**Kick-off: remote control robot that changes into a vehicle**

A toy brand wants a rechargeable remote control toy for children of six and up, made under contract. It stands as a robot and turns itself into a low vehicle and back. The change is the selling point, so the child must not have to help it. Plan for 60,000 a year. It is a mid-priced toy, so cost counts in every choice, but it must not feel flimsy.

What it must do:
- Change form within 5 s, on a command from the handset (2.4 GHz, a separate project) or a touch on its back. It keeps either form with the power off.
- Glide at 0.15 m/s or more on smooth indoor floors in both forms, and turn on the spot.
- Stand without wobbling on its joints, and not topple when it starts or stops.
- Give way if a finger is caught during the change.
- Have arms that a child poses by hand and that stay put.
- Speak, and light its eyes and two chest lamps. The chest lamps point ahead in both forms.

Limits:
- Robot, arms down: 330 mm high, 260 wide, 190 deep.
- Vehicle: 230 mm long, 260 wide, 180 high.
- Mass: 900 g with its battery.
- Supply: 3.7 V rechargeable, 20 minutes of play per charge. It charges from the brand's existing 5 V lead, which has a 3.5 x 1.35 mm barrel plug.
- One switch on the toy cuts everything off.

Safety and handling:
- EN 71 and EN 62115 apply.
- A 70 N sideways pull on a hand must not take the arm off.
- Use is indoors and dry.
- The battery and electronics must be reachable with a screwdriver.

Colours are white with blue and silver trim.

The designer's answer:

**Getting the vehicle low enough**

The 180 mm height of the vehicle decides the layout. The simplest change would tip the torso forward on upright legs. With the hip at 153 mm and about 75 mm of back above it, that gives some 228 mm, which is too high. So the legs must lie down too. I keep the feet flat on the floor, fold the shins back 69° at the ankles and the knees a further 20°, and turn the torso 172° about the hips until it lies face down over the legs. The hip then sits 86 mm above the floor, and the whole is about 200 mm long and 162 high.

With the feet flat in both forms, one set of wheels serves both. Stepping legs would need several more motors and would still not glide. Each foot gets its own motor, because opposite directions then turn the toy on the spot without steering.

A chest fixed to the torso would point its lamps at the floor. I hang the chest plate on two pivots near the shoulders, and two side bars from the thighs swing it back as the torso goes over.

**One motor for seven hinges**

Two ankles, two knees, two hips and the chest must move together. A motor at each would need its own gears, leads and position sensing, and any lag between the legs would twist the body. I use one motor in the torso and a 5 mm hexagonal steel shaft across both hips. In each leg a 97 mm bar ties a 7.7 mm crank on the pelvis to the foot, and a 40 mm bar from foot to thigh guides the knee.

The upper body is about 0.46 kg. With its centre some 65 mm from the hip it asks 0.46 x 9.81 x 0.065 = 0.29 N·m. A worm and three spur stages give 28 x 3 x 3 x 3.6 = 907 to 1. A 280-size motor at 2 mN·m and 30 % efficiency then gives 0.54 N·m. At 54°/s the 172° take 3.2 s.

The worm also holds the form with the power off. Its lead angle is atan(1.57/18.85) = 4.8°, which friction locks. A plain spur train would need a brake.

For a caught finger I put a toothed clutch at the output. A spring of about 30 N presses eight 50° ramps together at a mean radius of 9.75 mm. With a friction angle of 14° it starts to slip at 30 x 0.00975 x tan 64° = 0.60 N·m, twice the fold's need. Riding up the 1 mm ramps squeezes the spring to about 36 N, so the clutch lets go by 0.72. The motor stalls only at 0.0032 x 907 x 0.3 = 0.87 N·m. A spring of 45 N would hold to 0.90, and the motor would stall first. The price of the softer one is that a knock shifts the torso more easily. Gear, spring, shim and clip all sit on the clutch's own sleeve, so the spring does not load the gearbox.

Two cams on the shaft work leaf switches, one for each form. The switch closes some 19° early. The motor then brakes, creeps to the stop and is cut off by its current. That is cheaper than an encoder and needs no fine adjustment.

**Standing without wobble**

Every moulded pivot has about 0.25 mm of play, and a robot standing on six of them would rock. So I end the fold with the crank near its dead centre, pressing each shin onto a TPE buffer in the foot and each knee onto a moulded stop. I estimate 13 N per buffer. At 11.8 mm from the ankle that is 0.15 N·m a leg, or 0.31 for both, against about 0.21 to tip the toy. The bores are set off by 0.11 mm so that it stands straight with the play taken up.

**Wheels and turning**

Each foot has a 130-size motor and 57 to 1 in module 0.5 gears. At 150 rpm a 25 mm tyre runs at 0.196 m/s. The wheel gets 0.027 N·m, or 2.2 N at the tread, more than the tyre can grip.

Four rubber tyres would fight a turn. Only the rear wheels have them, and the front ones are bare acetal. The front pair carries about 3.7 N and skids with at most 3.7 x 0.25 x 78/101 = 0.7 N at each rear tyre, which can grip with about 1.4. A segmented polypropylene link, screwed to both feet, keeps them together. It also rules out any stepping, which I accept.

**Arms**

Shoulders and elbows have no motor. O-rings of 1.5 mm cord, squeezed into 1.2 mm gaps, hold them by friction. An arm of 63 g with its centre 50 mm out needs 0.03 N·m at the shoulder, and I expect about 0.05.

The 70 N pull acts some 95 mm below the shoulder and pries on a seat of 5.4 mm radius, so the screw sees about 1.2 kN. That is why the shoulders get 3.5 x 13 washer-head screws where the rest of the toy uses 2.3 mm. The acetal spool sees 6650/124 = 54 MPa, close to its yield of about 65.

**Materials and tools**

At 60,000 a year every plastic piece is injection moulded. The shells are ABS, mostly 1.8 mm thick with 1° of draft, split so that each half pulls straight off its core, with slides where holes run across. The screws that join the leg halves go in from the inner side, out of sight. The shins are 2.4 mm, because a push on the arms ends up there. Gears, bars and wheels are acetal, which runs on itself and on steel without much grease. The lenses, visor and canopy are smoked polycarbonate. Blue parts are moulded in colour, and silver ones are sprayed. The hip shaft is sawn from drawn hexagon bar, and the axles are cold-formed and knurled. Motors, pins, switches, lamps, speaker and cell are bought.

**Power and leads**

A 600 mAh lithium polymer cell lies in the back. The controller runs either the wheels or the fold, 1.7 A at most, so the charge lasts 0.6/1.7 = 0.35 h. The drivers limit each wheel motor to 0.67 A and the fold motor to 1.33 A. The slide switch is in the main supply. A copper foil behind the back shell senses the finger through a spring on the board, so no lead hangs on that shell.

The foot motors' leads run down inside the legs and cross the knees and ankles close to their axes. At the hip the free span goes from 20 mm standing to 10 half way and 22 folded, so it gets a slack loop. The cell has a larger plug than anything else and cannot go into a wrong socket.

**Building and opening it**

The fold gearbox is built first and run to standing. The legs are closed over their bars and motor leads, pressed onto the bare shaft and pinned with a screw each. Pelvis, torso and head close over the leads, whose plugs hang out of a window in the back. Chest plate, tray, hood, board and cell follow, then the back shell and the arms. There are 79 screws, which is a lot of assembly time. For service, four screws free the back shell and expose cell, board and all plugs.

**Check against the brief**

- Robot size: met. 292 high, about 169 deep, 230 wide as posed and about 240 with the elbows at their straightest, against 330, 190 and 260.
- Vehicle size: met by geometry, about 200 x 240 x 162 against 230 x 260 x 180, with the arms posed by hand. That misses the brief, by which the child must not have to help: an arm left pointing forward would meet the floor. Will the buyer accept arms put down by hand first, or pay for a linkage that swings each arm down and then lets go, so that it can still be posed?
- Mass: met on paper. The specification says 748 g, under the 900, and the first toys need weighing.
- Change in 5 s: 3.2 s at full speed. The creep at the end is to be tested.
- Keeps its form unpowered: met by the worm, whose 4.8° lead is well under the 14° friction angle, and the clutch holds 0.60 N·m against 0.29.
- Glide and turn: 0.196 m/s against 0.15, met on paper. Moves are timed, not measured, so distances will drift.
- Wobble and toppling: to be tested. Stopping at 1 m/s² shifts the load by 140/9.81 = 14 mm, with wheels 30 mm ahead of and behind their middle. TPE takes a set under a lasting squeeze, and a third less force leaves only 0.21 N·m to hold the ankles, so that loss must be worked out and the buffers enlarged to cover it.
- Finger: missed, as the fold can still pinch, and the clutch's slip is to be tested. The drive pushes with up to 10 N at the shoulders, with the torso's own weight on top, but 20 mm from the hip it is still 0.72/0.02 = 36 N, and near the ankles, which turn more slowly, it is higher. This is the weakest point for safety. The torso's weight adds up to 0.29/0.02 = 15 N by the hip, so gaps that close at hips, knees and ankles must be covered or widened until they can't pinch, which may cost room in the fold.
- 70 N on a hand: to be tested. There is little margin in the spool, whose 54 MPa leaves out its notches, and each elbow hangs on a single 2.3 mm screw. Both must be worked out before release, and may need a thicker spool and screw.
- Arms stay put: to be tested.
- Handset and touch start, speech, lit eyes, lamps ahead, charging plug, off switch, access and colours: met by layout. The receiver is on the board, and the chest swings back 84° while the torso tips 172 - 69 - 20 = 83°.
- 20 minutes: to be tested. It comes to 21 with the motors at their current limits all the time, and a worn cell gives less, so a larger one must go in if play falls short.
- EN 71 and EN 62115: EN 71 is missed while driven gaps can crush a finger. With those closed, both are to be tested.
- Cost: not costed. Tools, pieces and assembly must be priced before release.

**Fingers and arms in the fold**

The model that follows still has the open gaps, and can't be released until they are covered or widened. The model has no arm linkage either, so the arms hold up release too, until the buyer accepts them as they are or the linkage is in.

design.py (build123d, millimetres) builds the pieces and their assembly, and ends with product, the parts list, where each made piece names the folder of its shop programs. Its other words: bodies: what moves as one, the first standing still; joins: how the copies of a body hold; joints: a tree, each at 0 in the pose drawn; stops: copies that meet at the end of a range; loops: pins that close a linkage; couples: gears, screws, belts and cables; followers: pushed along until they touch; rolls: how it runs on the floor; cables: drawn only; order: each copy with the way it comes from, and how far; show: about six seconds of the product at work; along: threaded on before the wire is fixed; bends: pressed aside as the other moves; yearly: how many are made in a year; spec: the ratings, loads, sizes and flows of such a product; drives: what moves each axis; tools: tool points with their payload. Part 1 of 4:

FILE: design.py
import math

from build123d import *


# General
WALL = 1.8
DRAFT = math.tan(math.radians(1))
BOSS_DRAFT = math.tan(math.radians(0.6))
PLAY = 0.25  # on the diameter of a moulded running fit
GRIP = 0.06  # on the diameter of a press fit; its bore is moulded to 0.03
LEAD_IN, FUNNEL = 0.3, 1  # on a peg, and at the mouth of a bore that is entered unseen
FAR = 60  # past any skin

# Screws and their bosses
SCREW_D, SCREW_L, SCREW_HEAD, SCREW_PITCH = 2.3, 8, 4.4, 1.0
LONG_SCREW_L, FLANGE_SCREW_L, FLANGE_D = 10, 6, 6.5
ARM_SCREW_D, ARM_SCREW_L, ARM_SCREW_HEAD, ARM_SCREW_PITCH, ARM_PILOT_D = 3.5, 13, 9, 1.3, 2.8  # 70 N sideways on a hand pull it with 1200 N
PILOT_D, PILOT_DEEP, CLEAR_D = 1.85, 9, 2.6
POST_D, SPIGOT = 4.6, 0.8
WELL_D, WELL_BOSS_D, WELL_FLOOR = 5, 7.6, 2.6
EYE_D, EYE_R = POST_D + PLAY, 4.3
PEG_D, PEG_HOLE_D, PEG_L, PEG_BOSS_D = 3, 3.05, 4, 5.6  # the trim is cemented on pegs
GUIDE_GAP, GUIDE_T, GUIDE_W = 1.8, 1.2, 1.6  # a pair of leads is pressed in between two ribs

# Axes as (y, z); all run along x
LEG_X = 41.5
ANKLE, KNEE, HIP = (-5, 56), (-2, 102), (-18, 153)
CHEST_PIVOT, SHOULDER = (4, 233), (-7, 226)
HIP_RANGE, ANKLE_RANGE, KNEE_RANGE, CHEST_RANGE = 172, 69.4, 20.1, [-84, 4.4]  # folded
LEG_BAR_FOOT, LEG_BAR_HIP = (7.5, 51.3), (-15.5, 145.7)
KNEE_BAR_FOOT, KNEE_BAR_THIGH = (1.2, 63.3), (-15.8, 99.5)
SIDE_BAR_THIGH, SIDE_BAR_CHEST = (-16.5, 168), (23.7, 239)
# Every pin then bears on one side of its bore, and the bores are set off by their play, so that the robot stands as drawn.
SET_OFF = 0.11
BUFFER_Y, BUFFER_SQUEEZE, BUFFER_HALF, BUFFER_W, BUFFER_NECK, BUFFER_FOOT = -16.8, 0.6, 4, 4.6, 2.6, 1.2
KNEE_STOP, KNEE_STOP_HALF = [(-16.4, 86.5), (-15.1, 86.5), (-15.1, 90.1), (-17.2, 90.8), (-18.6, 90.65)], 3

# Foot: outlines as (y, z), heights from the leg's middle
FOOT_BODY = [(-58.5, 8), (50, 8), (40.5, 38.5), (22, 38.5), (-53.5, 32)]
FOOT_LEVELS = [(0, 0), (25.5, [0, 0, 0, 0, 11]), (26.5, [0.6, 0.8, 0.8, 0.8, 12])]
TOE_RIDGE, TOE_RIDGE_HALF = [(-59.8, 8), (-30.5, 8), (-30.5, 37.5), (-54, 35)], 6.5
TOE_PANELS, TOE_PANEL_Z = [(8, 14.3, 9.8), (16.5, 20, 16.5), (21.8, 25, 21.8)], (10, 30)  # from, to, and from at the top
TOE_PEG, TOE_PEG_D = (-56.5, 1), 4.5
SOLE, SOLE_OUTER, SOLE_INNER = [(-45, 1.5), (44, 1.5), (46.5, 14), (-47, 14)], 22, 8
SOLE_BELLY, SOLE_BELLY_INNER = [(-9, 1.5), (43, 1.5), (45, 13), (-12, 13)], 25.2  # under the gearbox
HEEL_NECK = [(42, 9.5), (69, 11.5), (69, 27.5), (38, 33)]
HEEL_POD, HEEL_HALF = [(68, 10), (93, 10.5), (98.5, 15, 2), (90, 30, 2), (64.5, 30), (64, 18)], 12.8
HEEL_DOME_Y, HEEL_DOME_D, HEEL_DOME_H, HEEL_TOP = 77, 17, 9.5, 30
BRIM, BRIM_T = 1, 1.2
ROLLER, ROLLER_D, ROLLER_W = (86, 7.3), 14, 8  # 0.3 off the floor, so that the drive wheel always bears
ANKLE_DRUM, ANKLE_DRUM_PROFILE = (0, 37), [(25, 0), (24.5, 26.9), (19, 29.6)]
ANKLE_ARCH_PROFILE = [(26.3, 0), (25.8, 27.3), (19.4, 29.5)]  # stands proud of the drum's upper half
AXLE_BUMP_Z, AXLE_BUMP_D = 9.2, 6.5
CHEEK_IN, DECK_Z, DECK_T, DECK_WINDOW, DECK_RIB = 21, 38.2, 1.7, (-12.4, 17, 7.6), (-13.7, -12.5, 32.2)
DISC_D, DISC_T, DISC_PEGS = 36, 1.4, [(0, -11), (0, 8)]
DISC_LINE = [(-18, -5), (-3.5, -5), (2.5, 2.5), (18, 2.5)]
JOURNAL_D, OUTER_JOURNAL_D = 8, 5.2
BRACKET_T, BRACKET_BOSS = 3, (12, 32.6)
FOOT_SCREWS = [(-47, 23), (41.5, 28), (75, 18)]
LINK_AT, LINK_SEGMENTS, LINK_SIZE, LINK_SWELL, LINK_BOW = (-19.5, 6.4), 7, (3.4, 9, 4.4), 2.6, 4  # it is stoutest in the middle, and bows forward
LINK_SCREW_X, LINK_END, LINK_END_Z = 22, 26.5, (-2.2, 1.8)  # its left end is screwed under the foot
LINK_ARM, LINK_ARM_Z, LINK_KNOB_Y, LINK_KNOB_D = [(-22, -42), (-14, -42), (-12.5, -15.5), (-22, -15.5)], (-1.8, 1.4), -39, 11

# Wheel drive, 57 to 1
SHAFT_D, GEAR_PIN_L, AXLE_L = 2, 16, 45
MODULE, GEAR_SHIFT = 0.5, 0.3
PINION_TEETH, WHEEL_TEETH, AXLE_TEETH = 10, 28, 26
GEAR_W, GEAR_PINION_W, GEAR_STEP, MOTOR_PINION_W, AXLE_GEAR_W = 2, 4.3, 2.8, 3.8, 3.6
TYRE_D, HUB_D, TYRE_W, HUB_FROM, HUB_TO = 25, 20, 14, 0.4, 18
TYRE_BORE_D = 19.4  # as moulded: it is stretched onto its hub
FRONT_WHEEL_ROUND = 2  # bare acetal, so that it skids in a turn: that asks 0.7 N of each drive tyre, which grips with 1.4
FRONT_AXLE, REAR_AXLE, TRAIN_SLOPE = (-30, TYRE_D / 2), (30, TYRE_D / 2), 166
TRAIN_AT = [MODULE * (PINION_TEETH + AXLE_TEETH + k * (PINION_TEETH + WHEEL_TEETH)) / 2 for k in (3, 2, 1, 0)]  # motor and three gears, from the axle
GEARBOX_SEAM, GEARBOX_CASE, GEARBOX_LID, GEARBOX_WALL, GEARBOX_EAR = 14, 9, 9.2, 1.4, 1.45
FIRST_GEAR = 9.4  # its face, inward from the leg's middle
GEARBOX_EARS = [(-20.5, 26.5), (25, 28.5)]
CRADLE, CRADLE_R, CRADLE_L, GEAR_BOSS_D = (2.5, 4.9), 6.4, 3, 4.05
DRIVE_MOTOR, DRIVE_MOTOR_SHAFT = (20.1, 15.1, 25, 5, 3, 6.1, 1.6), 9  # 130 can: diameter, flats, length, cap, terminals, boss and its height

# Shin, thigh and their bars: outlines as (y, z), heights from the leg's middle
SHIN_BODY = [(-19.5, 40, 1.5), (11.5, 39.6, 16), (12.5, 78, 20), (8.5, 90), (-16.5, 90), (-18, 82, 10)]
SHIN_LEVELS = [(0, 0), (10, 0), (16.5, [0, 0.3, 0.3, 3.6, 0.6, 0.3]), (20.3, [0, 2, 2.5, 11.5, 3.5, 2.5])]
SHIN_SLOT, SHIN_SLOT_TOP = 7.6, 78.8
SHIN_WALL = 2.4  # the shins take a push on the arms
TONGUE, TONGUE_R, TONGUE_WEBS, TONGUE_WEB_Z = (10.5, 12.5), 6.3, (-8.5, -2.5, 3.5), (76, 89)
SHIN_SCREWS, SHIN_DOWEL, DRIVER_HOLE_D = [(-12.1, 46.8)], (-15, 72), 4.7  # the screw goes in through the inner cheek, under the disc
SHIN_GUIDE, THIGH_GUIDE, GUIDE_TIP = (0.5, 76.8, 90), (-1.5, 143.5, 50), 5.6  # y, z and the leads' slope
KNEE_DRUM, KNEE_PIN_D = [(13.7, 0), (13.3, 17.3, 5)], 7
KNEE_CAP_D, KNEE_CAP_T, KNEE_DISH = 18, 1.4, 0.6
KNEE_NOSE, KNEE_NOSE_HALF = [(-19, 90.6, 2), (-8, 92), (-8, 113), (-22.15, 113), (-22.15, 96, 8)], 9
GUARD_Y, GUARD_T, GUARD_PEG = -22.2, 2.6, (0, 107)
GUARD = [(4.5, 88, 3), (8.6, 97, 16), (7.8, 108, 12), (5.5, 113.5, 1)]  # right half, as (x, z)
GUARD_TAB, GUARD_SEAM = (3.6, 77.5, 89), (0.5, 0.3)
THIGH_BODY = [(-18.3, 104, 6), (8, 104, 5), (20, 121, 10), (20, 166.5, 18), (-28.5, 166.5, 8), (-27, 130, 50)]
THIGH_HALF, THIGH_ROLLS = 15, [4, 7, 7, 6, 11, 10]
THIGH_PANEL, THIGH_PANEL_LEVELS = [(-14, 118, 2), (21, 118, 2), (21, 152, 3), (9, 163, 3), (-15, 163, 3), (-19, 141, 30)], [(0, 0), (16.5, 0), (19.6, [0.5, 2, 3, 7, 3, 3])]
THIGH_LINE_Z = 124.5
THIGH_SCREWS = [(12, 126), (-19.5, 134), (10, 153)]
HORN_CLEAR, HORN_FLAT, HIP_BOSS = 11.3, 7.5, [(5.2, 0.2), (5.7, 22)]
LEG_PIN_OUT, LEG_PIN_SLOPE, LEG_PIN_SEAT, LEG_PIN_HOLE_D = 9, -30, 9, 2.5  # a screw from the back pins each leg to the hip shaft
LEG_BAR_FROM, LEG_BAR_T, KNEE_BAR_FROM, KNEE_BAR_T = 0.4, 4, 3.4, 3
LEG_BAR_BACK = [(6.3, 62, 4), (4.6, 81.5, -6), (-6.4, 141, 5)]  # circles (y, z, radius) that its edges run round; it hooks round the hip shaft
LEG_BAR_FRONT = [(-14.3, 136.9, -4.4), (-3.4, 75, 6), (-5.2, 56, -5.6)]
LEG_BAR_RIB = [(9.1, 57.4), (10.7, 57.4), (10.2, 64), (3.2, 71.4), (2, 70.3), (8.6, 63.3)]
LEG_BAR_SPINE, LEG_BAR_SPINE_H = [(-4.2, 72.5), (-3.9, 128), (-7.1, 128), (-7.4, 76)], 3.3  # it buckles at 400 N
CRANK_PIN_D, CRANK_PIN_L, CRANK_PIN_GRIP = 3, 16, 0.05  # steel, pressed in the gearbox's horn
BAR_REST, BAR_REST_TIP = (-22.4, -19.6, 145, 146.4), -3.6  # holds the leg bar's top eye in line with that pin while the leg is fitted
KNEE_BAR_BEND = (24, -2.8)  # along and across it
SIDE_BAR_IN, SIDE_BAR_T, SIDE_BAR_EYE_R = 30, 3.5, 3.8  # its lower eye passes the gearbox's horn

# Fold drive in the pelvis, 907 to 1: a worm and three spur stages
HIP_SHAFT_FLATS, HIP_SHAFT_L, HIP_SHAFT_POINT = 5, 108, 4.4
STOP_PIN_X = -11.85  # a spring pin lies in a slot of the clutch, which sets the shaft's depth and clocks its cross holes
SPRING_PIN_D = 1.5  # nominal diameter: that of the drilled hole
SPRING_PIN_L = 8  # length
SPRING_PIN_WALL = 0.3  # wall thickness
SPRING_PIN_CHAMFER = 0.35  # length of the tapered ends
SPRING_PIN_SLOT = 0.18  # slot width, fitted
BIG_MODULE, FOLD_TEETH, OUTPUT_TEETH = 0.8, 30, 36
FOLD_SLOPES = (97, 112, 94)  # of the lines from the hip up through the three gears
FOLD_PIN_D, FOLD_PIN_L = 3, 24
WORM_D, WORM_L, WORM_FROM, WORM_SPIN = 6, 10, 2.3, -10  # pitch diameter, length, gap to the motor, angle in mesh
SECOND_GEAR_X, SECOND_GEAR_W = 1.6, (2.6, 5.8)
THIRD_GEAR_X, THIRD_GEAR_W = 9.2, (4.2, 8)
OUTPUT_X, OUTPUT_W, OUTPUT_HUB = -3.8, 7.4, 4.2
CLUTCH_D, CLUTCH_T, CLUTCH_GRIP_L, CLUTCH_SLEEVE_D = 24, 2.8, 8, 8
DOGS, DOG_H, DOG_RING, DOG_SLOPE = 8, 1, (8, 11.5), 50
SPRING_D, SPRING_WIRE, SPRING_COILS, SPRING_FITTED, SPRING_FREE = 11, 1.2, 4, 10, 15.5  # 30 N: the clutch slips from 0.6 N m, before the motor stalls at 0.87, and the fold asks 0.29
SHIM_D, SHIM_T, CLIP_GROOVE, CLIP_D, CLIP_T = 14, 0.5, 7, 14, 0.9  # DIN 988 shim and DIN 6799 clip
CAM_X, CAM_T, CAM_BASE, CAM_SLEEVE_D, CAM_GRIP_L = 13.6, 3, 5.4, 8.4, 5
CAM_KEY = (2, 2.75, 3.85, 1.2)  # width, radii and length: a key on each end of the clutch lets its cam on one way only
CAM_LOBE, CAM_NOSE_R, CAM_PHASE = 8.3, 1.2, -106  # moves a switch's contact 2 mm; it closes after 0.8 +-0.4, some 19 degrees before the end
LIMIT_PIVOT, LIMIT_PRESSED, LIMIT_TRAVEL = (-6.9, 145.5), 11.3, 13
LIMIT_BASE, LIMIT_TAGS, LIMIT_TAG_L = (-0.3, 4.9, -3.4, 1.6, 4), (0.8, 3.8), 2.6  # about the blades' root; the last is its thickness
LIMIT_PEG, LIMIT_LEVER, LIMIT_BLADE = (2.7, -1), (19, 3, 9), (0.15, 0.8, 11)  # lever: length, width, slope at rest; blade: thickness, gap, contact
FOLD_MOTOR, FOLD_MOTOR_SHAFT, FOLD_MOTOR_Y = (24.2, 18.3, 30.8, 6, 3.5, 8, 2), 10, -18  # 280 can
FOLD_BOX = [(-30, 132, 3), (-7, 132, 3), (0.5, 147, 14), (0.5, 161, 10), (-5.6, 178, 10), (-10, 194.7, 1), (14.8, 194.7, 1), (14.8, 217.4, 1), (-22, 217.4, 4), (-27, 219.5, 4), (-37.6, 219.5, 4), (-37.6, 190, 20), (-35.4, 175, 20), (-35.4, 147, 14)]
FOLD_BOX_HALF, CAM_BOX_HALF = 14.5, 18.6
CAM_BOX = [(-30.4, 132.4, 4), (-3, 132.4, 3), (0.2, 138, 3), (0.2, 152, 4), (-7.2, 163.6, 3), (-30.4, 163.6, 4)]
HORN_R, HORN_LOBE_R, HORN_PAD, HORN_PAD_T = 6.7, 3.3, (-29.4, -8.2, 138.2, 162.6, 3), 1.2
FOLD_BOX_SCREWS, FOLD_BOX_EARS = [(-33.5, 215.4)], [(-18, 128.3), (-4, 186)]
WAIST_SCREW, WAIST_RIB_HALF = (-43, 169), 9
TIE_X, TIE_Y, TIE_Z, TIE_HALF = 17.2, (5, 14.5), 200, 2.5  # a lug on each side, which the torso's back is screwed to

# Pelvis and torso: right halves of outlines as (x, z), depths from their seams
PELVIS = [(9, 119.8, 16), (24.3, 127.5, 11), (25.2, 160, 60), (23.6, 172)]
PELVIS_FRONT, PELVIS_FRONT_ROLLS = 20.4, [15, 11.5, 11, 0, 11, 11.5, 15, 18]
PELVIS_BACK, PELVIS_BACK_ROLLS = 29, [8, 7, 7, 0, 7, 7, 8, 9]
CODPIECE, CODPIECE_RISE = [(10, 122.5, 8), (21.5, 129.5, 3), (17.5, 136, 10), (16.5, 147.5, 4)], 1.6
CROTCH_Z, CROTCH_DEEP = 117.8, 23
WAIST_BLOCK = [(-30, 140), (-30, 184), (-48.2, 184, 2), (-50, 160, 22), (-38, 145.5)]  # as (y, z)
PELVIS_SCREWS = [(-12.5, 127), (12.5, 127), (-19.2, 167.7), (19.2, 167.7)]
SPEAKER_Z, SPEAKER_D, SPEAKER_H = 149, 28, 5
GEARBOX_WAY = 15.1  # half width of the opening in the waist
WAIST_Z, BELLY_HALF, BELLY_DEEP, BELLY_BACK = 172.3, 23.5, 36, 18
LUG_X, LUG_Y, LUG_Z = (9.1, 18.3), (-47.6, -38.8), (163, 182)
LUG_WEB_Z = (172.5, 192)  # the lugs' inner walls run on inside the belly
BRIDGE_HALF, BRIDGE_Z, BRIDGE_BACK = 39.8, (215.5, 240), 21
UPPER_BACK_HALF, UPPER_BACK_Z, UPPER_BACK_DEEP = 31, (192, 235.5), 30
# Collar, bib and neck ring: half width, bottom, and levels of depth, inset of the sides and drop of the top
COLLAR = (32.6, 212, [(0, 0, -0.3), (14, 0.3, 5), (24, 1.2, 10.3), (29.5, 11.5, 13.4)])
BIB = (21.9, 208.5, [(0, 0, 3), (24, 0.1, 11), (39, 1.6, 19), (46.5, 9.5, 23.1)])  # its corners are relieved for the shins when folded
NECK_RING = (24.5, 213, [(0, 0, -1.8), (14, 0.2, 3), (24, 1, 8.6), (35, 12, 15), (39, 18, 17.4)])
TORSO_SCREWS = [(-19.4, 185), (19.4, 185), (-27.3, 231.5), (27.3, 231.5)]
WELL_MOUTH = (4.2, 13)  # width, and depth of its floor
NECK_SCREW, NECK_TAB = (0, 225, 2.2), (6, 221, 232)
TRAY_SCREWS, HOOD_SCREWS = [(-25, 202), (25, 202)], [(-11, 230), (11, 230)]
CABLE_WINDOW = (-17, 17, 207, 218, 3)
SPOOL_D, SPOOL_X, SPOOL_FLANGE_D, SPOOL_FLANGE_X, SPOOL_KEY = 11, (32, 48.2), 15, (35, 36.8), (8.4, 6.4, 3.2)  # shoulder journal
SPOOL_CORE, SPOOL_FLOOR, SPOOL_LAND = (5, 40), 3, 2.4
SLEEVE_D, SLEEVE_END = 15, 44.6  # the torso reaches out along the journal
LEAD_GROOVE_X, LEAD_GROOVE_DEEP, LEAD_EXIT = (35.3, 37.6), 1.6, 5  # the chest lamps' leads leave the bridge beside the plate's pivot
O_RING_CORD, O_RING_GAP = 1.5, 1.2  # rings squeezed by a fifth hold shoulders and elbows as posed

# Chest plate: side outline as (y, z), and how its front, shoulder and top fall away toward each side
CHEST = [(-69.6, 170), (12, 170), (12, 243), (-32, 237.5, 30), (-60.6, 217.3, 2)]
CHEST_LEVELS = [(0, 0, 0, 0), (12, 0, 0.5, 1.3), (24, 0.2, 2, 3.7), (33, 0.6, 4.4, 6.7), (40, 1.2, 7.6, 11.4), (45.5, 2.1, 12.4, 19.5), (49.5, 3.2, 18, 29.5)]
CHEST_HALF = 47.6
CHEST_HEM_Z = 186.8
CHEST_OPENING = [(14, -57.3, 6), (33.7, -37.5, 14), (34.4, 20)]  # right half, as (x, y)
CHEST_REAR = [(-18, 160), (40, 160), (40, 260), (-13.2, 260), (-13.2, 233.6), (-18, 231, 2)]
CHEST_BULGE, CHEST_BULGE_RISE = [(-43, 180), (-10, 180), (-10, 226), (-41, 216, 26)], 0.7  # on each side, as (y, z)
CRANK_X, CRANK_HUB_R, CRANK_HOLLOW = (40.3, 44.8), 5, (-7.5, 226.7, -8)
CRANK_TOP, CRANK_ROOT_Y, CRANK_ROOT_Z = [(-6, 240.3, 3.2), (-14.5, 238, 3.2)], (-27, -16.4), (227, 229.6)
LEAD_RIB = (37.5, 38.7, 231, 245)  # holds the lamp's leads against the crank's root
PIVOT_SHOULDER_D, PIVOT_SHOULDER_L = 4, 5.5
LENS, LENS_LAMP = [(15.8, 196.2), (31, 199.5, 1), (34, 209), (28.5, 209), (15.8, 201.3)], (25, 203.3)
NOSE, NOSE_EDGE, NOSE_RIDGE = [(0, 186.4), (9.1, 188.3), (7.4, 216.2)], 1.1, [(188.5, 4.6), (213, 3.4)]  # ridge: z and rise at its ends
NOSE_PEGS = [(0, 194), (0, 209)]
SIDE_BAR_OUT, SIDE_BAR_CRANK_Y, SIDE_BAR_PATH = 47.9, (-8, 11), [(-2, 172), (14, 188)]
LED_D, LED_L, LAMP_TUBE_D = 3, 5.2, 5.4

# Head and hood: right halves of outlines as (x, z)
HELMET = [(8, 229.5, 5), (22, 242, 15), (24.2, 263, 40), (19, 278, 14), (7, 282.5, 22)]
HELMET_FRONT, HELMET_FRONT_ROLLS = 29.8, [10, 17, 18, 18, 18, 18, 18, 17, 10, 9]
HELMET_BACK, HELMET_BACK_ROLLS = 21, [13, 14, 14, 13, 13, 13, 14, 14, 13, 13]
VISOR = [(5.3, 243), (15, 245.5, 12), (20.8, 257.5, 1), (17, 267.3, 1), (10.3, 268), (7.8, 262)]
CREST, CREST_RISE = [(7.4, 262.5), (11.8, 279.3), (8, 280), (4.6, 270.5)], 1.5
CHIN, CHIN_DEEP = [(7, 230.3, 1), (6.6, 238), (5, 242.6, 0.5)], 30.6
EAR_Z, EAR_D, EAR_H, EAR_X, EAR_BOSS = 260, 17, 5.4, 25.8, (12.6, 10.6)
EAR_RING = (8.4, 10.4, 0.4)
CHEEK, CHEEK_RISE, CHEEK_DEEP = (13, 30, 244, 290), 0.6, (12.5, 6)  # a raised band round each ear, in front and behind
VISOR_BACK = 15
EYES, EYE_LAMP_DEEP = [(-7.5, 254), (7.5, 254)], 21
HELMET_SCREW = (0, 275)
HOOD_Y, HOOD = -14, [(32.6, 235.8), (32.9, 272, 16), (13, 292, 26)]
HOOD_DEEP, HOOD_ROLLS = 50, [9, 26, 46, 26, 9, 0]
HOOD_RIM = [(1, 228), (1, 243), (-2.5, 270, 30), (-13.5, 289), (-13.5, 300), (-20, 300), (-20, 228)]  # as (y, z)
CANOPY = [(27, 238.6), (27.3, 272.5, 2), (21, 281.3, 8), (7.5, 288.6, 14)]
HOOD_EDGE = [(238.6, 38.2), (260, 38.2, 12), (268, 26.5, 20), (274.5, 14, 8), (282, 11), (300, 11), (300, 60), (238.6, 60)]  # as (z, depth): a land round the window instead of a feather edge
CANOPY_T, CANOPY_SCREW, CANOPY_SCREW_Y = 1.3, (0, 286.5), -12.4
HOOD_TAB, HOOD_TAB_Y, HOOD_TAB_T = (15.5, 226.5), 24.8, 3

# Back pack: its seam leans 8 degrees; outlines as (x, z), heights from the seam
PACK_AT, PACK_LEAN = (29.5, 226), 8
PACK = [(52.5, 130, 2), (50.5, 175, 80), (47, 224.5, 1.5), (31, 224.5), (30.5, 234.3, 1)]
SPINE, SPINE_CROWN = [(28, 130.3), (30.2, 234)], (160, 15.5, 330)  # crown: its z, height and radius
SPINE_FLANK, SPINE_CREASE = (162.3, 15.5, 330), (8, 6)  # beside the middle strip the crown falls away: from this x, at this angle
WING_CROWN = (152, 11.5, 380)
TRAY_LIP, TRAY_Y, TRAY_PAN = 2.8, 23, [(46.5, 152, 3), (45, 214.6, 2), (30.3, 223), (30.2, 234, 1)]
TRAY_BEVEL = [(63, 125), (47.3, 225.5), (36, 225.5), (36, 245)]  # the lip's upper corners fall away at 45 degrees from this line, to clear the chest's cranks and the side bars
TRAY_WING, TRAY_WING_SIDE = [(46.5, 133, 1), (46.1, 213, 1)], [(134, -2), (214, -2), (214, 3), (170.5, 17), (161, 5.5, 24), (134, 3)]  # the second as (z, depth)
PACK_SCREWS = [(-39.5, 212), (39.5, 212), (-17.5, 137.5, 6), (17.5, 137.5, 6)]
FIN_X, FIN, FIN_H, FIN_END_Z, FIN_SCREW_Z = 39, [(12, 131), (11.5, 165, 60), (9.3, 196, 1)], 5.5, 142.5, 160
TAIL, TAIL_T = [(6, 115, 1.5), (8, 122), (11, 124), (12, 133)], 2
SOCKET_AT, SWITCH_AT, SWITCH_TRAVEL = (-10.5, 221), (9, 221), 4
SWITCH_BODY, SWITCH_LEVER = (12.7, 6.9, 8), (4, 3, 4)
KNOB, KNOB_H, KNOB_GAP, KNOB_SLOT = (-4, 4, -4.6, 3.4), 5.1, 0.2, (-7, 7, -4.85, 3.7)
KNOB_EAR = (-3, 3, -7, -3.7)  # lies under the shell and keeps the knob in
SOCKET_BODY = (7, 7, 7.1)  # for a 3.5 x 1.35 barrel plug
BOARD, BOARD_T, BOARD_Z, BOARD_SCREWS = (-26, 26, 174, 226), 1.2, -1.2, [(-21.5, 220.5), (21.5, 220.5), (0, 178)]
PLUG_X, PLUG_Z, PLUG_STEP = 20.5, 178.5, 7  # two rows of sockets
PLUG_ROWS = {-1: ["cell", "left motor", "right motor", "speaker", "left lamp"], 1: ["standing", "folded", "fold motor", "right lamp", "left eye", "right eye"]}
SOCKETS = {name: (side * PLUG_X, PLUG_Z + k * PLUG_STEP) for side, row in PLUG_ROWS.items() for k, name in enumerate(row)}
LAMP_PLUGS = [name for name in SOCKETS if name.endswith(("lamp", "eye"))]
PLUGS = [name for name in SOCKETS if name not in ("cell", *LAMP_PLUGS)]
PLUG_SIZE, PLUG_PITCH, PLUG_HOLE_D = (5.9, 4.5, 8), 2, 0.8
CELL_PLUG_SIZE, CELL_PLUG_PITCH, CELL_PLUG_HOLE_D = (7.4, 5.8, 9.8), 2.5, 1  # JST XH, which fits no other socket
LAMP_PLUG_SIZE, LAMP_PLUG_PITCH, LAMP_PLUG_HOLE_D = (4.5, 3.5, 5.6), 1.5, 0.7  # JST ZH, where the shell comes down low
CELL, CELL_Z, CELL_SEAT, CELL_RIB_X = (42, 25, 7.5), 157, 3.8, 12  # it lies on ribs in the tray
FOAM, FOAM_T = (18, 16), 3  # the shell squeezes it by a third
FOIL, FOIL_T = (-10, 10, 190, 213), 0.1  # under the fingerprint mark
CONTACT_AT, CONTACT_D, CONTACT_WIRE, CONTACT_FREE = (-6.8, 208), 4, 0.4, 13  # a spring on the board presses on the foil

# Arm: its seam leans 13 degrees; outlines from the shoulder's axis, heights from the seam
ARM_X, ARM_LEAN, ARM_SWING = 74.4, 13, {1: 21, -1: 7}
FOLDED_SWING, FOLDED_BEND = -10, 42
BALL_AT, BALL_R, BALL_OUTER, BALL_INNER = (0, 4), 26, 21, 16
BAND_HALF, BAND_RISE = 5, 1.1
SHOULDER_CREST, SHOULDER_CREST_HALF = [(10, -20), (24, -16, 6), (34.5, -2, 14), (35.5, 9, 2), (31, 12), (10, 12)], 11.5
NECK_BASE, NECK_CONE = (21.5, 1.5, 8), [(14.5, 20.6), (9.5, 26.1)]  # radius, Y and Z; then radii and distances along the shoulder's axis
UPPER_ARM, UPPER_ARM_HALF = [(-16.5, -10), (-14.3, -33.5, 1), (-3, -49.5), (8.5, -58.5, 2), (12, -48), (12, -10)], 12.5
ARM_PLATES = [([(1, -32), (7, -42), (16.5, -42), (16.5, -30.5), (10, -26.5)], 13.7), ([(7.5, -39), (6.5, -50), (10, -57.5), (17.3, -46), (17.3, -37.5), (12.5, -35)], 15)]
ARM_SCREWS = [(-18.5, 14), (17, -6), (3, -33)]
ELBOW, ELBOW_R, ELBOW_HALF, ELBOW_BEND, ELBOW_RANGE = (-9, -54.6), 12.2, 10.2, {1: 54, -1: 59}, (31.5, 60)
BEZEL = [(6, -13.5, 9), (14.2, -5, 16), (14.2, 19.5, 2.5)]  # right half, about the ball's middle
BEZEL_SEAT, BEZEL_H, BEZEL_TILT, BEZEL_PEGS = 21.4, 5.6, 10, [(-7.5, 12.5), (7.5, 12.5)]
DOME_D, DOME_H = 18, 4
CUFF_X, CUFF_R, CUFF_BEVEL = (-6, 20), 22.5, 2.6
CUFF_PANEL_X, CUFF_PANEL_ANGLE, CUFF_PANELS = (-1, 14.5), 25, 8  # square to the cuff
WRIST_D, WRIST_FLANGE_D, WRIST_FLANGE_T = 23.8, 26.8, 1.5  # the flange is trapped in the cuff
SHIELD, SHIELD_Z = [(17, -14.5), (38, -15.5, 10), (49, -7, 8), (49, 7, 8), (38, 15.5, 10), (17, 14.5)], (12.3, 15.8)
GUN, GUN_H, GUN_PEGS = [(25.5, -8.8, 8), (45, -8.8, 0.6), (45, 8.8, 0.6), (25.5, 8.8, 8)], 5.6, [(31, 0), (40, 0)]
BARREL_D, BARREL_Y, BARREL_END, BARREL_DIMPLES = 4.6, 4.7, 64.5, (49.5, 54.5, 59.5)
DRUM, DRUM_RIBS = [(11.9, 0), (11.9, 10), (11.4, 10.4), (11.4, 15), (11, 15.3), (11, 19), (9.6, 19.8), (9.5, 24), (6.3, 31)], 18
FIST, FIST_HALF = [(30, 3), (37, 1.5), (37.5, -11.5, 3), (47.5, -11.2, 5), (48.5, 5, 8), (42, 11.8, 6), (28, 11.8)], 10
FINGERS = (41, 52, -14, 3)
THUMB_PIVOT, THUMB, THUMB_T = (35, 5.8), [(35, 5.8, 3), (30.6, 0, 2.6), (30.6, -7, 3), (34, -8, 2.6)], 4

# Wires and their ways on the left side, as (x, y, z)
THIN_WIRE_D, WIRE_D, THICK_WIRE_D = 0.7, 0.9, 1.2
LEAD_RISE = 0.7  # over its plug, where a lead turns aside
DOWN_THE_BACK = [(18, 14, 208), (18, 3, 205.5), (17, 0, 197), (12, 2.5, 187), (10.5, -1.5, 172), (11.5, 2.6, 163), (18, 2.8, 156)]
THROUGH_HIP = [(20.8, -2.5, 149), (21.3, -8, 143), (21.3, -15, 140.4), (21.6, -21.3, 142.6), (24.5, -23.2, 146.3), (29.5, -23, 146.6), (31.3, -22.2, 144.3)]
DOWN_THE_THIGH = [(34.5, -2.8, 142), (34.5, -0.2, 145), (34.3, 3.4, 145), (34, 4, 136), (34, -2, 116), (34, -2, 102)]  # the span up to here is 20 standing, 10 half way and 22 folded
DOWN_THE_SHIN = [(33.8, -2, 88), (34.4, 0.5, 79), (34.4, 0.5, 74)]
INTO_THE_FOOT = [(34, 2, 56), (35.6, 0.5, 46), (35.8, 3, 38), (39, 6, 29), (47, 7, 24.5), (59, 6.5, 22)]
TO_THE_PIVOT = [(16, 18, 213), (21, 11, 219), (22.5, 1, 227), (23, -3.5, 233.5), (27, -4, 236.5), (33.5, -3.6, 236.6), (36.3, -3.3, 238.6), (36.4, -5.4, 239.2)]
IN_THE_CHEST = [(39.4, -19, 232.7), (39.4, -23.5, 230.6), (38.4, -34, 221.5), (33, -40, 209)]  # the span up to here is 15 standing and 18 folded, and has slack for that
UP_THE_NECK = [(2, 18, 214), (8, 16.5, 219.5), (9.2, 2, 220.5), (9.2, -5.2, 226), (9.2, -5.4, 235), (3, -9, 249)]
TO_THE_SPEAKER = [(16, 16, 210), (16, 5, 208), (16, 2.5, 197), (9, 5, 188), (5, -0.8, 172), (2, 1.6, 166)]

# Shells are built with their seam on the XY plane and open from the mould along +Z; Y is the height in the standing robot.


def polygon(points):
    """An anticlockwise outline from corners (x, y) or (x, y, radius), to be drawn at a height z with each edge set in by its inset."""
    def drawn(insets, z):
        count = len(points)
        insets = insets * count if len(insets) == 1 else insets
        ways = [(Vector(*points[(k + 1) % count][:2]) - Vector(*points[k][:2])).normalized() for k in range(count)]
        corners, radii, turns = [], [], []
        for k, point in enumerate(points):
            before, after = ways[k - 1], ways[k]
            sine = before.cross(after).Z
            corners.append(Vector(point[0], point[1], z) + (after * insets[k - 1] - before * insets[k]) / sine)
            radius = point[2] if len(point) > 2 else 0
            radii.append(radius and max(radius - math.copysign(1, sine) * min(insets[k - 1], insets[k]), radius / 8))
            turns.append(math.atan2(abs(sine), before.dot(after)) / 2)
        legs = [radius * math.tan(turn) for radius, turn in zip(radii, turns)]
        room = [0.96 * (corners[k] - corners[k - 1]).length / (legs[k] + legs[k - 1] + 1e-9) for k in range(count)]
        legs = [leg * min(1, room[k], room[(k + 1) % count]) for k, leg in enumerate(legs)]
        edges = []
        for k, corner in enumerate(corners):
            start, end = corner - ways[k - 1] * legs[k], corner + ways[k] * legs[k]
            if legs[k]:
                edges.append(Edge.make_tangent_arc(start, ways[k - 1], end))
            edges.append(Edge.make_line(end, corners[(k + 1) % count] - ways[k] * legs[(k + 1) % count]))
        return Wire(edges)
    return drawn


def belt(circles):
    """An anticlockwise outline drawn taut round circles (x, y, radius); a negative radius is a hollow."""
    def drawn(insets, z):
        rounds = [(Vector(x, y, z), radius - insets[0]) for x, y, radius in circles]
        spans = []
        for (a, ra), (b, rb) in zip(rounds, rounds[1:] + rounds[:1]):
            out = (b - a).normalized().rotate(Axis.Z, -math.degrees(math.acos((ra - rb) / (b - a).length)))
            spans.append((a + out * ra, b + out * rb))
        edges = []
        for k, (start, end) in enumerate(spans):
            edges += [Edge.make_tangent_arc(spans[k - 1][1], spans[k - 1][1] - spans[k - 1][0], start), Edge.make_line(start, end)]
        return Wire(edges)
    return drawn


def oblong(x0, x1, y0, y1, radius=0):
    return polygon([(x0, y0, radius), (x1, y0, radius), (x1, y1, radius), (x0, y1, radius)])


def both_sides(right):
    """A whole outline from its right half, which is listed from the bottom up."""
    return right + [(-x, *rest) for x, *rest in reversed(right) if x]


def slab(outline, levels, wall=0.0, draft=DRAFT):
    """A drafted body through levels (z, inset or an inset for each edge); a number alone is its height. With a wall: the room inside, open at the seam."""
    levels = [(0, 0), (levels, 0)] if isinstance(levels, (int, float)) else levels
    base, top = levels[0][0], levels[-1][0]
    count = max(len(inset) if isinstance(inset, (list, tuple)) else 1 for _, inset in levels)
    rows = [(z, [v + draft * abs(z - base) for v in (inset if isinstance(inset, (list, tuple)) else [inset] * count)]) for z, inset in levels]
    if wall:
        facets = [[(a[0], a[1][k], (b[1][k] - a[1][k]) / (b[0] - a[0])) for a, b in zip(rows, rows[1:])] for k in range(count)]
        heights = [base - 1] + [z - wall * (z - base) / (top - base) for z, _ in rows[1:]]
        rows = [(z, [max(v + slope * (z - z0) + wall * math.hypot(1, slope) for z0, v, slope in edge) for edge in facets]) for z in heights]
    return Solid.make_loft([outline(insets, z) for z, insets in rows], ruled=True)


def pillow(outline, height, rolls, wall=0.0, full=0.55):
    """A smooth body whose edges roll in by rolls on their way up; full: 0.55 for an ellipse, more for a squarer shoulder. With a wall: the room inside."""
    base, top = -1 if wall > 0 else 0, height - wall
    wires = []
    for rise, roll in ((0, 0), (full, 0), (1, 1 - full), (1, 1)):
        z = base + (top - base) * rise
        wires.append(outline([wall + DRAFT * z + max(v - wall, 0.2 * bool(v)) * roll for v in rolls], z))
    faces = [Face(wires[0]), Face(wires[-1])]
    for edges in zip(*(wire.edges() for wire in wires)):
        weight = (edges[0] % 0).dot((edges[0] @ 1 - edges[0] @ 0).normalized())
        net = [[edge @ 0, edge @ 0 + (edge % 0) * (edge @ 1 - edge @ 0).length / (2 * weight), edge @ 1] for edge in edges]
        faces.append(Face.make_bezier_surface(net, [[1, weight, 1]] * 4))
    return Solid(Shell(faces))


def spun(profile, at=(0, 0), wall=0.0):
    """A round body from its profile (radius, z[, corner radius]), listed from the seam to the top. With a wall: the room inside."""
    section = polygon([(0, profile[0][1]), *profile, (0, profile[-1][1])])([-1 if wall > 0 else 0] + [wall] * len(profile) + [0], 0)
    return Pos(*at) * Solid.revolve(Face(Plane.XZ * section), 360, Axis.Z)


def taper(at, d, narrow, wide):
    """A drafted boss or hole: d across at the height narrow, and growing toward wide."""
    return Solid.make_cone(d / 2, d / 2 + BOSS_DRAFT * abs(wide - narrow), abs(wide - narrow), Plane((*at[:2], narrow), x_dir=(0.8, 0.6, 0), z_dir=(0, 0, wide - narrow)))


def rod(at, d, z0, z1):
    return Solid.make_cylinder(d / 2, abs(z1 - z0), Plane((*at[:2], min(z0, z1)), x_dir=(0.8, 0.6, 0)))


def nosed(at, d, root, tip):
    """A peg or stud with a lead-in at its tip."""
    length = abs(tip - root)
    return Plane((*at[:2], root), z_dir=(0, 0, tip - root)) * spun([(d / 2, 0), (d / 2, length - LEAD_IN), (d / 2 - LEAD_IN, length)])


def funnel(at, d, mouth, way, size=FUNNEL):
    """A countersink that narrows to d, going in from its mouth along way."""
    return Solid.make_cone(d / 2 + size, d / 2, size, Plane((*at[:2], mouth), z_dir=(0, 0, way)))


def set_off(bore, other, by=SET_OFF):
    """A bore's middle, moved toward another point."""
    return tuple(Vector(bore) + (Vector(other) - Vector(bore)).normalized() * by)[:2]


def prism(outline, z0, z1):
    return Solid.extrude(Face(outline([0], z0)), (0, 0, z1 - z0))


def rib(outline, tip, root=FAR / 2):
    """A drafted rib that has this outline at its tip and thickens toward the wall."""
    return slab(outline, [(tip, 0), (root, 0)], draft=-BOSS_DRAFT)


def guide(place, tip):
    """Two ribs that hold a pair of leads at (x, y, slope)."""
    spans = [sorted((side * GUIDE_GAP / 2, side * (GUIDE_GAP / 2 + GUIDE_W))) for side in (1, -1)]
    return [Pos(*place[:2]) * Rot(0, 0, place[2]) * rib(oblong(-GUIDE_T / 2, GUIDE_T / 2, *span), tip) for span in spans]


def hollow(rooms, ribs=()):
    """What is taken out of a shell: its rooms and notches, less the ribs and bosses that stand in them."""
    room = Part() + list(rooms)
    return room - list(ribs) if ribs else room


def sunk(body, panels, depth):
    """Cutters for panels that lie this deep in a body's skin, measured along the pull."""
    floor = Pos(0, 0, -depth) * body
    return [prism(panel, 0.5, FAR) - floor for panel in panels]


def raised(body, panels, height):
    """Panels that stand this high on a body's skin, measured along the pull."""
    return [prism(panel, height + 0.5, FAR) & (Pos(0, 0, height) * body) for panel in panels]


def seam_of(place):
    """A screw's place is (x, y), or (x, y, z) if its bosses meet off the seam."""
    return place[2] if len(place) > 2 else 0


def pilot(at, mouth, end):
    """The drafted hole in which a screw cuts its thread."""
    return taper(at, PILOT_D - 2 * BOSS_DRAFT * abs(end - mouth), end, mouth)


def posts(places, d=POST_D):
    """Bosses that screws cut their thread in."""
    return [taper(p, d, seam_of(p), FAR) - pilot(p, seam_of(p) - 0.5, seam_of(p) + PILOT_DEEP) for p in places]


def spigots(places, length=SPIGOT):
    """The posts' tips, which locate the other piece."""
    less = length * BOSS_DRAFT
    section = polygon([(PILOT_D / 2, 0), (PILOT_D / 2 + less, -length), (POST_D / 2 - less - LEAD_IN, -length), (POST_D / 2 - less, LEAD_IN - length), (POST_D / 2, 0)])
    return [Pos(*p[:2], seam_of(p)) * Solid.revolve(Face(Plane.XZ * section([0], 0)), 360, Axis.Z) for p in places]


def well_bosses(places, d=WELL_BOSS_D):
    return [taper(p, d, seam_of(p), FAR) for p in places]


def wells(places):
    """Counterbore, clearance hole and spigot socket for each screw."""
    section = [((POST_D + 0.15) / 2, -0.5), ((POST_D + 0.15) / 2, SPIGOT), (CLEAR_D / 2, SPIGOT), (CLEAR_D / 2, WELL_FLOOR), (WELL_D / 2, WELL_FLOOR), (WELL_D / 2 + FAR * BOSS_DRAFT, FAR)]
    return [Pos(0, 0, seam_of(p)) * spun(section, p[:2]) for p in places]


def gear_outline(module, teeth, shift):
    """Involute teeth of 20 degrees with a tooth on +X, thinned by 0.08 modules for backlash."""
    pitch, pressure = module * teeth / 2, math.radians(20)
    base, root, tip = pitch * math.cos(pressure), pitch - module * (1.25 - shift), pitch + module * (min(1 + shift, 1.15))

    def flank(radius, side, turn):
        roll = math.acos(min(base / radius, 1))
        half = (math.pi / 2 + 2 * shift * math.tan(pressure) - 0.08) / teeth + math.tan(pressure) - pressure - math.tan(roll) + roll
        return Vector(radius * math.cos(turn + side * half), radius * math.sin(turn + side * half))

    foot, edges = max(base, root + 0.3 * module), []
    for k in range(teeth):
        turn = 2 * math.pi * k / teeth
        up, down = ([flank(radius, side, turn) for radius in (foot, (foot + tip) / 2, tip)] for side in (-1, 1))
        gap = Vector(root, 0).rotate(Axis.Z, 360 * (k + 0.5) / teeth)
        edges += [Edge.make_three_point_arc(*up), Edge.make_line(up[2], down[2]), Edge.make_three_point_arc(*down[::-1])]
        edges.append(Edge.make_three_point_arc(down[0], gap, flank(foot, -1, turn + 2 * math.pi / teeth)))
    return Face(Wire(edges))


def compound_gear(wheel, pinion, bore):
    """Wheel and pinion, each (module, teeth, width), on a plain bore."""
    with BuildPart() as gear:
        extrude(gear_outline(*wheel[:2], -GEAR_SHIFT), wheel[2], dir=(0, 0, 1))
        extrude(Pos(0, 0, wheel[2]) * gear_outline(*pinion[:2], GEAR_SHIFT), pinion[2], dir=(0, 0, 1))
        Cylinder((bore + 0.2) / 2, FAR, mode=Mode.SUBTRACT)
    return gear.part


def in_mesh(driver, spin, teeth, driven, its_teeth):
    """The angle at which a driven gear's gap faces the driver's tooth."""
    line = math.degrees(math.atan2(driven[1] - driver[1], driven[0] - driver[0]))
    return line + 180 - (180 - (line - spin) * teeth) / its_teeth


def toward(point, length, degrees):
    return point[0] + length * math.cos(math.radians(degrees)), point[1] + length * math.sin(math.radians(degrees))


def across(x, at=(0, 0), way=1, spin=0):
    """The place at x and (y, z) of a piece whose Z runs along x (way 1) or against it."""
    return Plane((x, *at[:2]), x_dir=(0, *toward((0, 0), 1, spin)), z_dir=(way, 0, 0)).location


def facing(y, at=(0, 0), way=-1):
    """The place at y and (x, z) of a piece whose Z points forward (way -1) or back; its Y is up."""
    return Plane((at[0], y, at[1]), x_dir=(-way, 0, 0), z_dir=(0, way, 0)).location


def sideways(y=0, way=-1):
    """From axes (y, z, x) to those of a piece that faces from y."""
    return facing(y, way=way).inverse() * across(0)


def turned_over(piece):
    return piece.mirror(Plane.XY)


def screw(length, head, d=SCREW_D):
    with BuildPart() as piece:
        add(spun([(0.25, -length), (d / 2, 1.8 - length), (d / 2, 0), *head]))
        with Locations((0, 0, head[-1][1])):
            Box(2.4, 0.6, 2, mode=Mode.SUBTRACT)
            Box(0.6, 2.4, 2, mode=Mode.SUBTRACT)
    return piece.part


PAN_HEAD = [(SCREW_HEAD / 2, 0), (SCREW_HEAD / 2, 1.1), (1.45, 1.9)]


def make_screw():
    return screw(SCREW_L, PAN_HEAD)


def make_long_screw():
    return screw(LONG_SCREW_L, PAN_HEAD)


def make_flange_screw():
    return screw(FLANGE_SCREW_L, [(FLANGE_D / 2, 0), (FLANGE_D / 2, 0.5), (2, 0.5), (2, 1.1), (1.4, 1.7)])


def make_shoulder_screw():
    return screw(ARM_SCREW_L, [(ARM_SCREW_HEAD / 2, 0), (ARM_SCREW_HEAD / 2, 0.8), (3.2, 0.8), (3.2, 1.8), (2.2, 2.8)], ARM_SCREW_D)


def dowel(d, length):
    with BuildPart() as pin:
        Cylinder(d / 2, length, align=(Align.CENTER, Align.CENTER, Align.MIN))
        chamfer(pin.edges().filter_by(GeomType.CIRCLE), d / 10)
    return pin.part


def can_motor(d, flats, body, cap, tabs, boss_d, boss_h):
    with BuildPart() as motor:
        for less, top, length in ((0, 0, body - cap), (1, cap - body, cap)):
            with BuildSketch(Plane.XY.offset(top)):
                Circle((d - less) / 2)
                Rectangle(d, flats - less, mode=Mode.INTERSECT)
            extrude(amount=-length)
        fillet(motor.faces().sort_by(Axis.Z)[-1].edges(), 0.9)
        add([rod((0, 0), boss_d, 0, boss_h), rod((0, 0), boss_d, -body, -body - tabs / 2)])
        Cylinder(SHAFT_D / 2 + 0.02, 2 * boss_h + 2, mode=Mode.SUBTRACT)
        with Locations((-d / 3, 0, -body - tabs / 2), (d / 3, 0, -body - tabs / 2)):
            Box(0.4, d / 10, tabs)  # terminals
    return motor.part


def motor_shaft(boss_h, length):
    with BuildPart() as shaft:
        add(spun([(SHAFT_D / 2, -boss_h - 0.9), (SHAFT_D / 2, length - 0.2), (SHAFT_D / 2 - 0.2, length)]))
    return shaft.part

TRAIN = [(REAR_AXLE[0] + s * math.cos(math.radians(TRAIN_SLOPE)), REAR_AXLE[1] + s * math.sin(math.radians(TRAIN_SLOPE))) for s in TRAIN_AT]
FOOT_PIVOTS = [ANKLE, BRACKET_BOSS]
DISC_SEAT = ANKLE_DRUM_PROFILE[-1][1]


def foot_skin(inner, wall=0.0):
    skin = [slab(polygon(FOOT_BODY), FOOT_LEVELS, wall), slab(polygon(TOE_RIDGE), TOE_RIDGE_HALF, wall), spun(ANKLE_DRUM_PROFILE, ANKLE_DRUM, wall),
            slab(polygon(SOLE), SOLE_INNER if inner else SOLE_OUTER, wall), slab(polygon(HEEL_NECK), [(0, 0), (HEEL_HALF - 2, 0), (HEEL_HALF - 0.8, 1.2)], wall),
            slab(polygon(HEEL_POD), [(0, 0), (HEEL_HALF - 1.2, 0), (HEEL_HALF, 1.2)], wall)]
    return skin + [slab(polygon(SOLE_BELLY), SOLE_BELLY_INNER, wall)] * inner


def foot_notches(inner):
    """The shin's fork between the cheeks, and the openings for roller, dome and wheels."""
    fork = slab(polygon([(-26.8, DECK_Z - 3.47), (26.8, DECK_Z - 0.33), (28, 65), (-28, 65)]), [(-1, 0), (CHEEK_IN, 0)])
    dome = Plane.XZ * rod((HEEL_DOME_Y, 0), HEEL_DOME_D + 0.2, WALL + 0.5 - HEEL_TOP, -HEEL_TOP - 0.5)
    windows = [slab(oblong(y - 10.5, y + 10.5, 1, 6), [(-1, 0), (HUB_TO, 0)]) for y, _ in (FRONT_AXLE, REAR_AXLE)]
    return [fork, dome, taper(ROLLER, ROLLER_D + 1.6, ROLLER_W / 2 + 0.3, -1)] + ([] if inner else windows)


def toe_panels():
    (toe_y, toe_z), (top_y, top_z) = FOOT_BODY[0], FOOT_BODY[-1]
    sweep = FOOT_LEVELS[1][1][-1] / FOOT_LEVELS[1][0] + DRAFT
    spot = lambda u, z: (toe_y + (top_y - toe_y) * (z - toe_z) / (top_z - toe_z) + u * sweep * 1.02, z)
    low, high = TOE_PANEL_Z
    return [polygon([spot(start, low), spot(end, low), spot(end, high), spot(top, high)]) for start, end, top in TOE_PANELS]


def link_pilot(y):
    """Up into the inner half, for the link's screw."""
    return Plane.XZ * pilot((y, LEG_X - LINK_SCREW_X), -FOOT_BODY[0][1], -LINK_AT[1] - SCREW_L - 0.8)


def deck_band(y0, y1, low, high):
    """An outline between two heights over the deck's sloping top."""
    top = lambda y: DECK_Z - 1.75 + y * 3.7 / 54
    return polygon([(y0, top(y0) + low), (y1, top(y1) + low), (y1, top(y1) + high), (y0, top(y0) + high)])


def buffer_slot():
    return slab(oblong(BUFFER_Y - BUFFER_NECK / 2 - 0.1, BUFFER_Y + BUFFER_NECK / 2 + 0.1, 30, 40), [(-1, 0), (BUFFER_HALF + 0.1, 0)])


def foot_half(inner, link_y=None):
    disc_pegs = [(ANKLE_DRUM[0] + y, ANKLE_DRUM[1] + z) for y, z in DISC_PEGS]
    deck = rib(deck_band(-28, 28, -DECK_T, 0), 0) - slab(oblong(*DECK_WINDOW[:2], 25, 45), [(-1, 0), (DECK_WINDOW[2], 0)]) - buffer_slot()
    shelf = rib(oblong(HEEL_DOME_Y - 10, HEEL_DOME_Y + 10, HEEL_TOP - 5, HEEL_TOP - WALL - BRIM_T - 0.4), 0)
    ribs = [deck, rib(oblong(*DECK_RIB, DECK_Z - 3.2), 0), shelf, taper(ROLLER, 7, ROLLER_W / 2 + 0.3, FAR), *(taper(p, PEG_BOSS_D, DISC_SEAT - PEG_L, FAR) for p in disc_pegs)]
    axle_stand = lambda at, tip: rib(belt([(at[0], at[1] - 4, 2.2), (*at, 2.4)]), tip)
    if inner:
        link_boss = rib(oblong(link_y - 2.4, link_y + 2.4, 9, LINK_AT[1] + SCREW_L + 1.6), LEG_X - LINK_SCREW_X - 2.4)
        ribs += [*well_bosses(FOOT_SCREWS), *well_bosses(FOOT_PIVOTS, JOURNAL_D), axle_stand(FRONT_AXLE, 0), link_boss]
        ribs += posts([(*p, GEARBOX_SEAM + GEARBOX_EAR) for p in GEARBOX_EARS], 6)
    else:
        ribs += [*posts(FOOT_SCREWS), *posts([(*ANKLE, BRACKET_T)], OUTER_JOURNAL_D), *posts([(*BRACKET_BOSS, BRACKET_T)], JOURNAL_D), axle_stand(FRONT_AXLE, HUB_TO + 0.3), axle_stand(REAR_AXLE, HUB_TO + 0.3)]
        ribs += [rib(belt([(*toward(ANKLE, 1.5, 105), 1.7), (*toward(ANKLE, 4, 105), 1.8)]), CHEEK_IN + 0.2)]  # ties the journal to the cheek
        ribs += [taper(TRAIN[0], 4, GEARBOX_CASE - GEARBOX_SEAM + DRIVE_MOTOR[2] + 1.6, FAR)]  # backs the motor
    with BuildPart() as half:
        add(foot_skin(inner))
        add(Plane.XZ * Solid.revolve(Face(Plane.XZ * polygon([(0, -9), (TOE_PEG_D / 2, -9), (TOE_PEG_D / 2, -TOE_PEG[1], 1.5), (0, -TOE_PEG[1])])([0], 0)), 180, Axis.Z).moved(Pos(TOE_PEG[0], 0)))
        add(taper(ROLLER, 7, HEEL_HALF - 1.5, 0))
        add(spun(ANKLE_ARCH_PROFILE, ANKLE_DRUM) & slab(oblong(-FAR, FAR, ANKLE_DRUM[1], 2 * FAR), FAR))
        if not inner:
            add([taper((y, AXLE_BUMP_Z), AXLE_BUMP_D, FOOT_LEVELS[1][0] - 0.3, SOLE_OUTER - 1) for y, _ in (FRONT_AXLE, REAR_AXLE)])
        add(sunk(foot_skin(inner)[0], toe_panels(), 1.3), mode=Mode.SUBTRACT)
        add(hollow(foot_skin(inner, WALL) + foot_notches(inner), ribs), mode=Mode.SUBTRACT)
        if inner:
            add(spigots([(*p, GEARBOX_SEAM + GEARBOX_EAR) for p in GEARBOX_EARS], 2 * GEARBOX_EAR - 0.1))
            add([*wells(FOOT_SCREWS + FOOT_PIVOTS), taper(FRONT_AXLE, SHAFT_D + 0.2, AXLE_L / 2 + 0.3, -1), link_pilot(link_y)], mode=Mode.SUBTRACT)
            add([taper(p, DRIVER_HOLE_D - 0.2, CHEEK_IN - 0.5, FAR) for p in SHIN_SCREWS], mode=Mode.SUBTRACT)
        else:
            add(spigots(FOOT_SCREWS) + spigots([(*p, BRACKET_T) for p in FOOT_PIVOTS], BRACKET_T + SPIGOT))
            add([taper(at, SHAFT_D + 0.2, AXLE_L / 2 + 0.3, HUB_TO) for at in (FRONT_AXLE, REAR_AXLE)], mode=Mode.SUBTRACT)
            add(taper(BRACKET_BOSS, WELL_D - 0.4, BRACKET_T + PILOT_DEEP + WALL, FAR), mode=Mode.SUBTRACT)  # cored out under the disc
        add([rod(ROLLER, SHAFT_D + PLAY, 1, GEAR_PIN_L / 2 + 0.2), *(rod(p, PEG_HOLE_D, DISC_SEAT - PEG_L - 0.5, FAR) for p in disc_pegs)], mode=Mode.SUBTRACT)
    return half.part


def make_left_outer_foot():
    return foot_half(False)


def make_left_inner_foot():
    return turned_over(foot_half(True, LINK_AT[0]))


def make_right_outer_foot():
    return turned_over(foot_half(False))


def make_right_inner_foot():
    return foot_half(True, LINK_KNOB_Y)


def make_buffer():
    """Its neck is trapped in the deck between the foot's halves."""
    front, back = BUFFER_Y - BUFFER_W / 2, BUFFER_Y + BUFFER_W / 2
    with BuildPart() as buffer:
        with BuildSketch(Plane.XY.offset(-BUFFER_HALF)):
            add(Face(oblong(front, back, DECK_Z - 4, SHIN_BODY[0][1] + BUFFER_SQUEEZE, 0.6)([0], 0)))
            add(Face(deck_band(front, back, -DECK_T - 0.3 - BUFFER_FOOT, 0)([0], 0)))
            for y0, y1 in ((front, BUFFER_Y - BUFFER_NECK / 2), (BUFFER_Y + BUFFER_NECK / 2, back)):
                add(Face(deck_band(y0, y1, -DECK_T - 0.15, 0.05)([0], 0)), mode=Mode.SUBTRACT)
        extrude(amount=2 * BUFFER_HALF)
    return buffer.part


def make_ankle_disc():
    with BuildPart() as disc:
        Cylinder(DISC_D / 2, DISC_T, align=(Align.CENTER, Align.CENTER, Align.MIN))
        chamfer(disc.edges().sort_by(Axis.Z)[-1], 0.4)
        add(prism(polygon([(y, z - 0.3) for y, z in DISC_LINE] + [(y, z + 0.3) for y, z in DISC_LINE[::-1]]), DISC_T - 0.3, DISC_T), mode=Mode.SUBTRACT)
        add([nosed(p, PEG_D, 0, -PEG_L) for p in DISC_PEGS])
    return disc.part


def cap_profile(d, height):
    """The profile of a round cap, without the brim that two shell halves trap."""
    return [(d / 2, 0), (d / 2 - 0.1, height, min(height - BRIM_T - 2, d / 2 - 0.6))]


def brimmed_cap(d, height):
    with BuildPart() as cap:
        add([spun(cap_profile(d, height)), rod((0, 0), d + 2 * BRIM, 0, BRIM_T)])
        add(spun(cap_profile(d, height), wall=1.4), mode=Mode.SUBTRACT)
    return cap.part


def make_heel_dome():
    return brimmed_cap(HEEL_DOME_D, HEEL_DOME_H + 2)


def make_heel_roller():
    with BuildPart() as roller:
        Cylinder(ROLLER_D / 2, ROLLER_W)
        fillet(roller.edges().filter_by(GeomType.CIRCLE), 1.2)
        add([taper((0, 0), ROLLER_D - 4.6, side, side * ROLLER_W) - taper((0, 0), 5, side * ROLLER_W, 0) for side in (1, -1)], mode=Mode.SUBTRACT)
        Cylinder((SHAFT_D + PLAY) / 2, ROLLER_W, mode=Mode.SUBTRACT)
    return roller.part


def bracket():
    """Stands in the shin's slot and anchors both bars to the foot."""
    shroud = belt([(*toward(ANKLE, 14, -108), 0.9), (*toward(ANKLE, 13, -85), 1.9), (*toward(ANKLE, 13, -62), 1.9), (*toward(ANKLE, 15.5, -42), 0.9), (*toward(ANKLE, 10, -65), -3), (*toward(ANKLE, 10, -85), -3)])
    with BuildPart() as piece:
        add(prism(belt([(*toward(ANKLE, 12, -100), 2.5), (*BRACKET_BOSS, 4.4), (*LEG_BAR_FOOT, 4), (*KNEE_BAR_FOOT, 4), (*ANKLE, 5.5)]), 0, BRACKET_T))
        add([slab(shroud, [(0, 0), (reach, 0)], draft=BOSS_DRAFT) for reach in (SHIN_SLOT - 0.6, 3.4 - SHIN_SLOT)])  # the motor's leads pass its inner end
        add([nosed(KNEE_BAR_FOOT, POST_D, BRACKET_T, KNEE_BAR_FROM + KNEE_BAR_T + 0.3), nosed(LEG_BAR_FOOT, POST_D, 0, -LEG_BAR_FROM - LEG_BAR_T - 0.3)])
        add([rod(p, PILOT_D, -10, 10) for p in (KNEE_BAR_FOOT, LEG_BAR_FOOT)] + [rod(p, POST_D + 0.1, -1, 4) for p in FOOT_PIVOTS], mode=Mode.SUBTRACT)
    return piece.part


def make_left_ankle_bracket():
    return bracket()


def make_right_ankle_bracket():
    return turned_over(bracket())


LINK_SCREWS = [(LINK_SCREW_X, LINK_AT[0]), (-LINK_SCREW_X, LINK_KNOB_Y)]
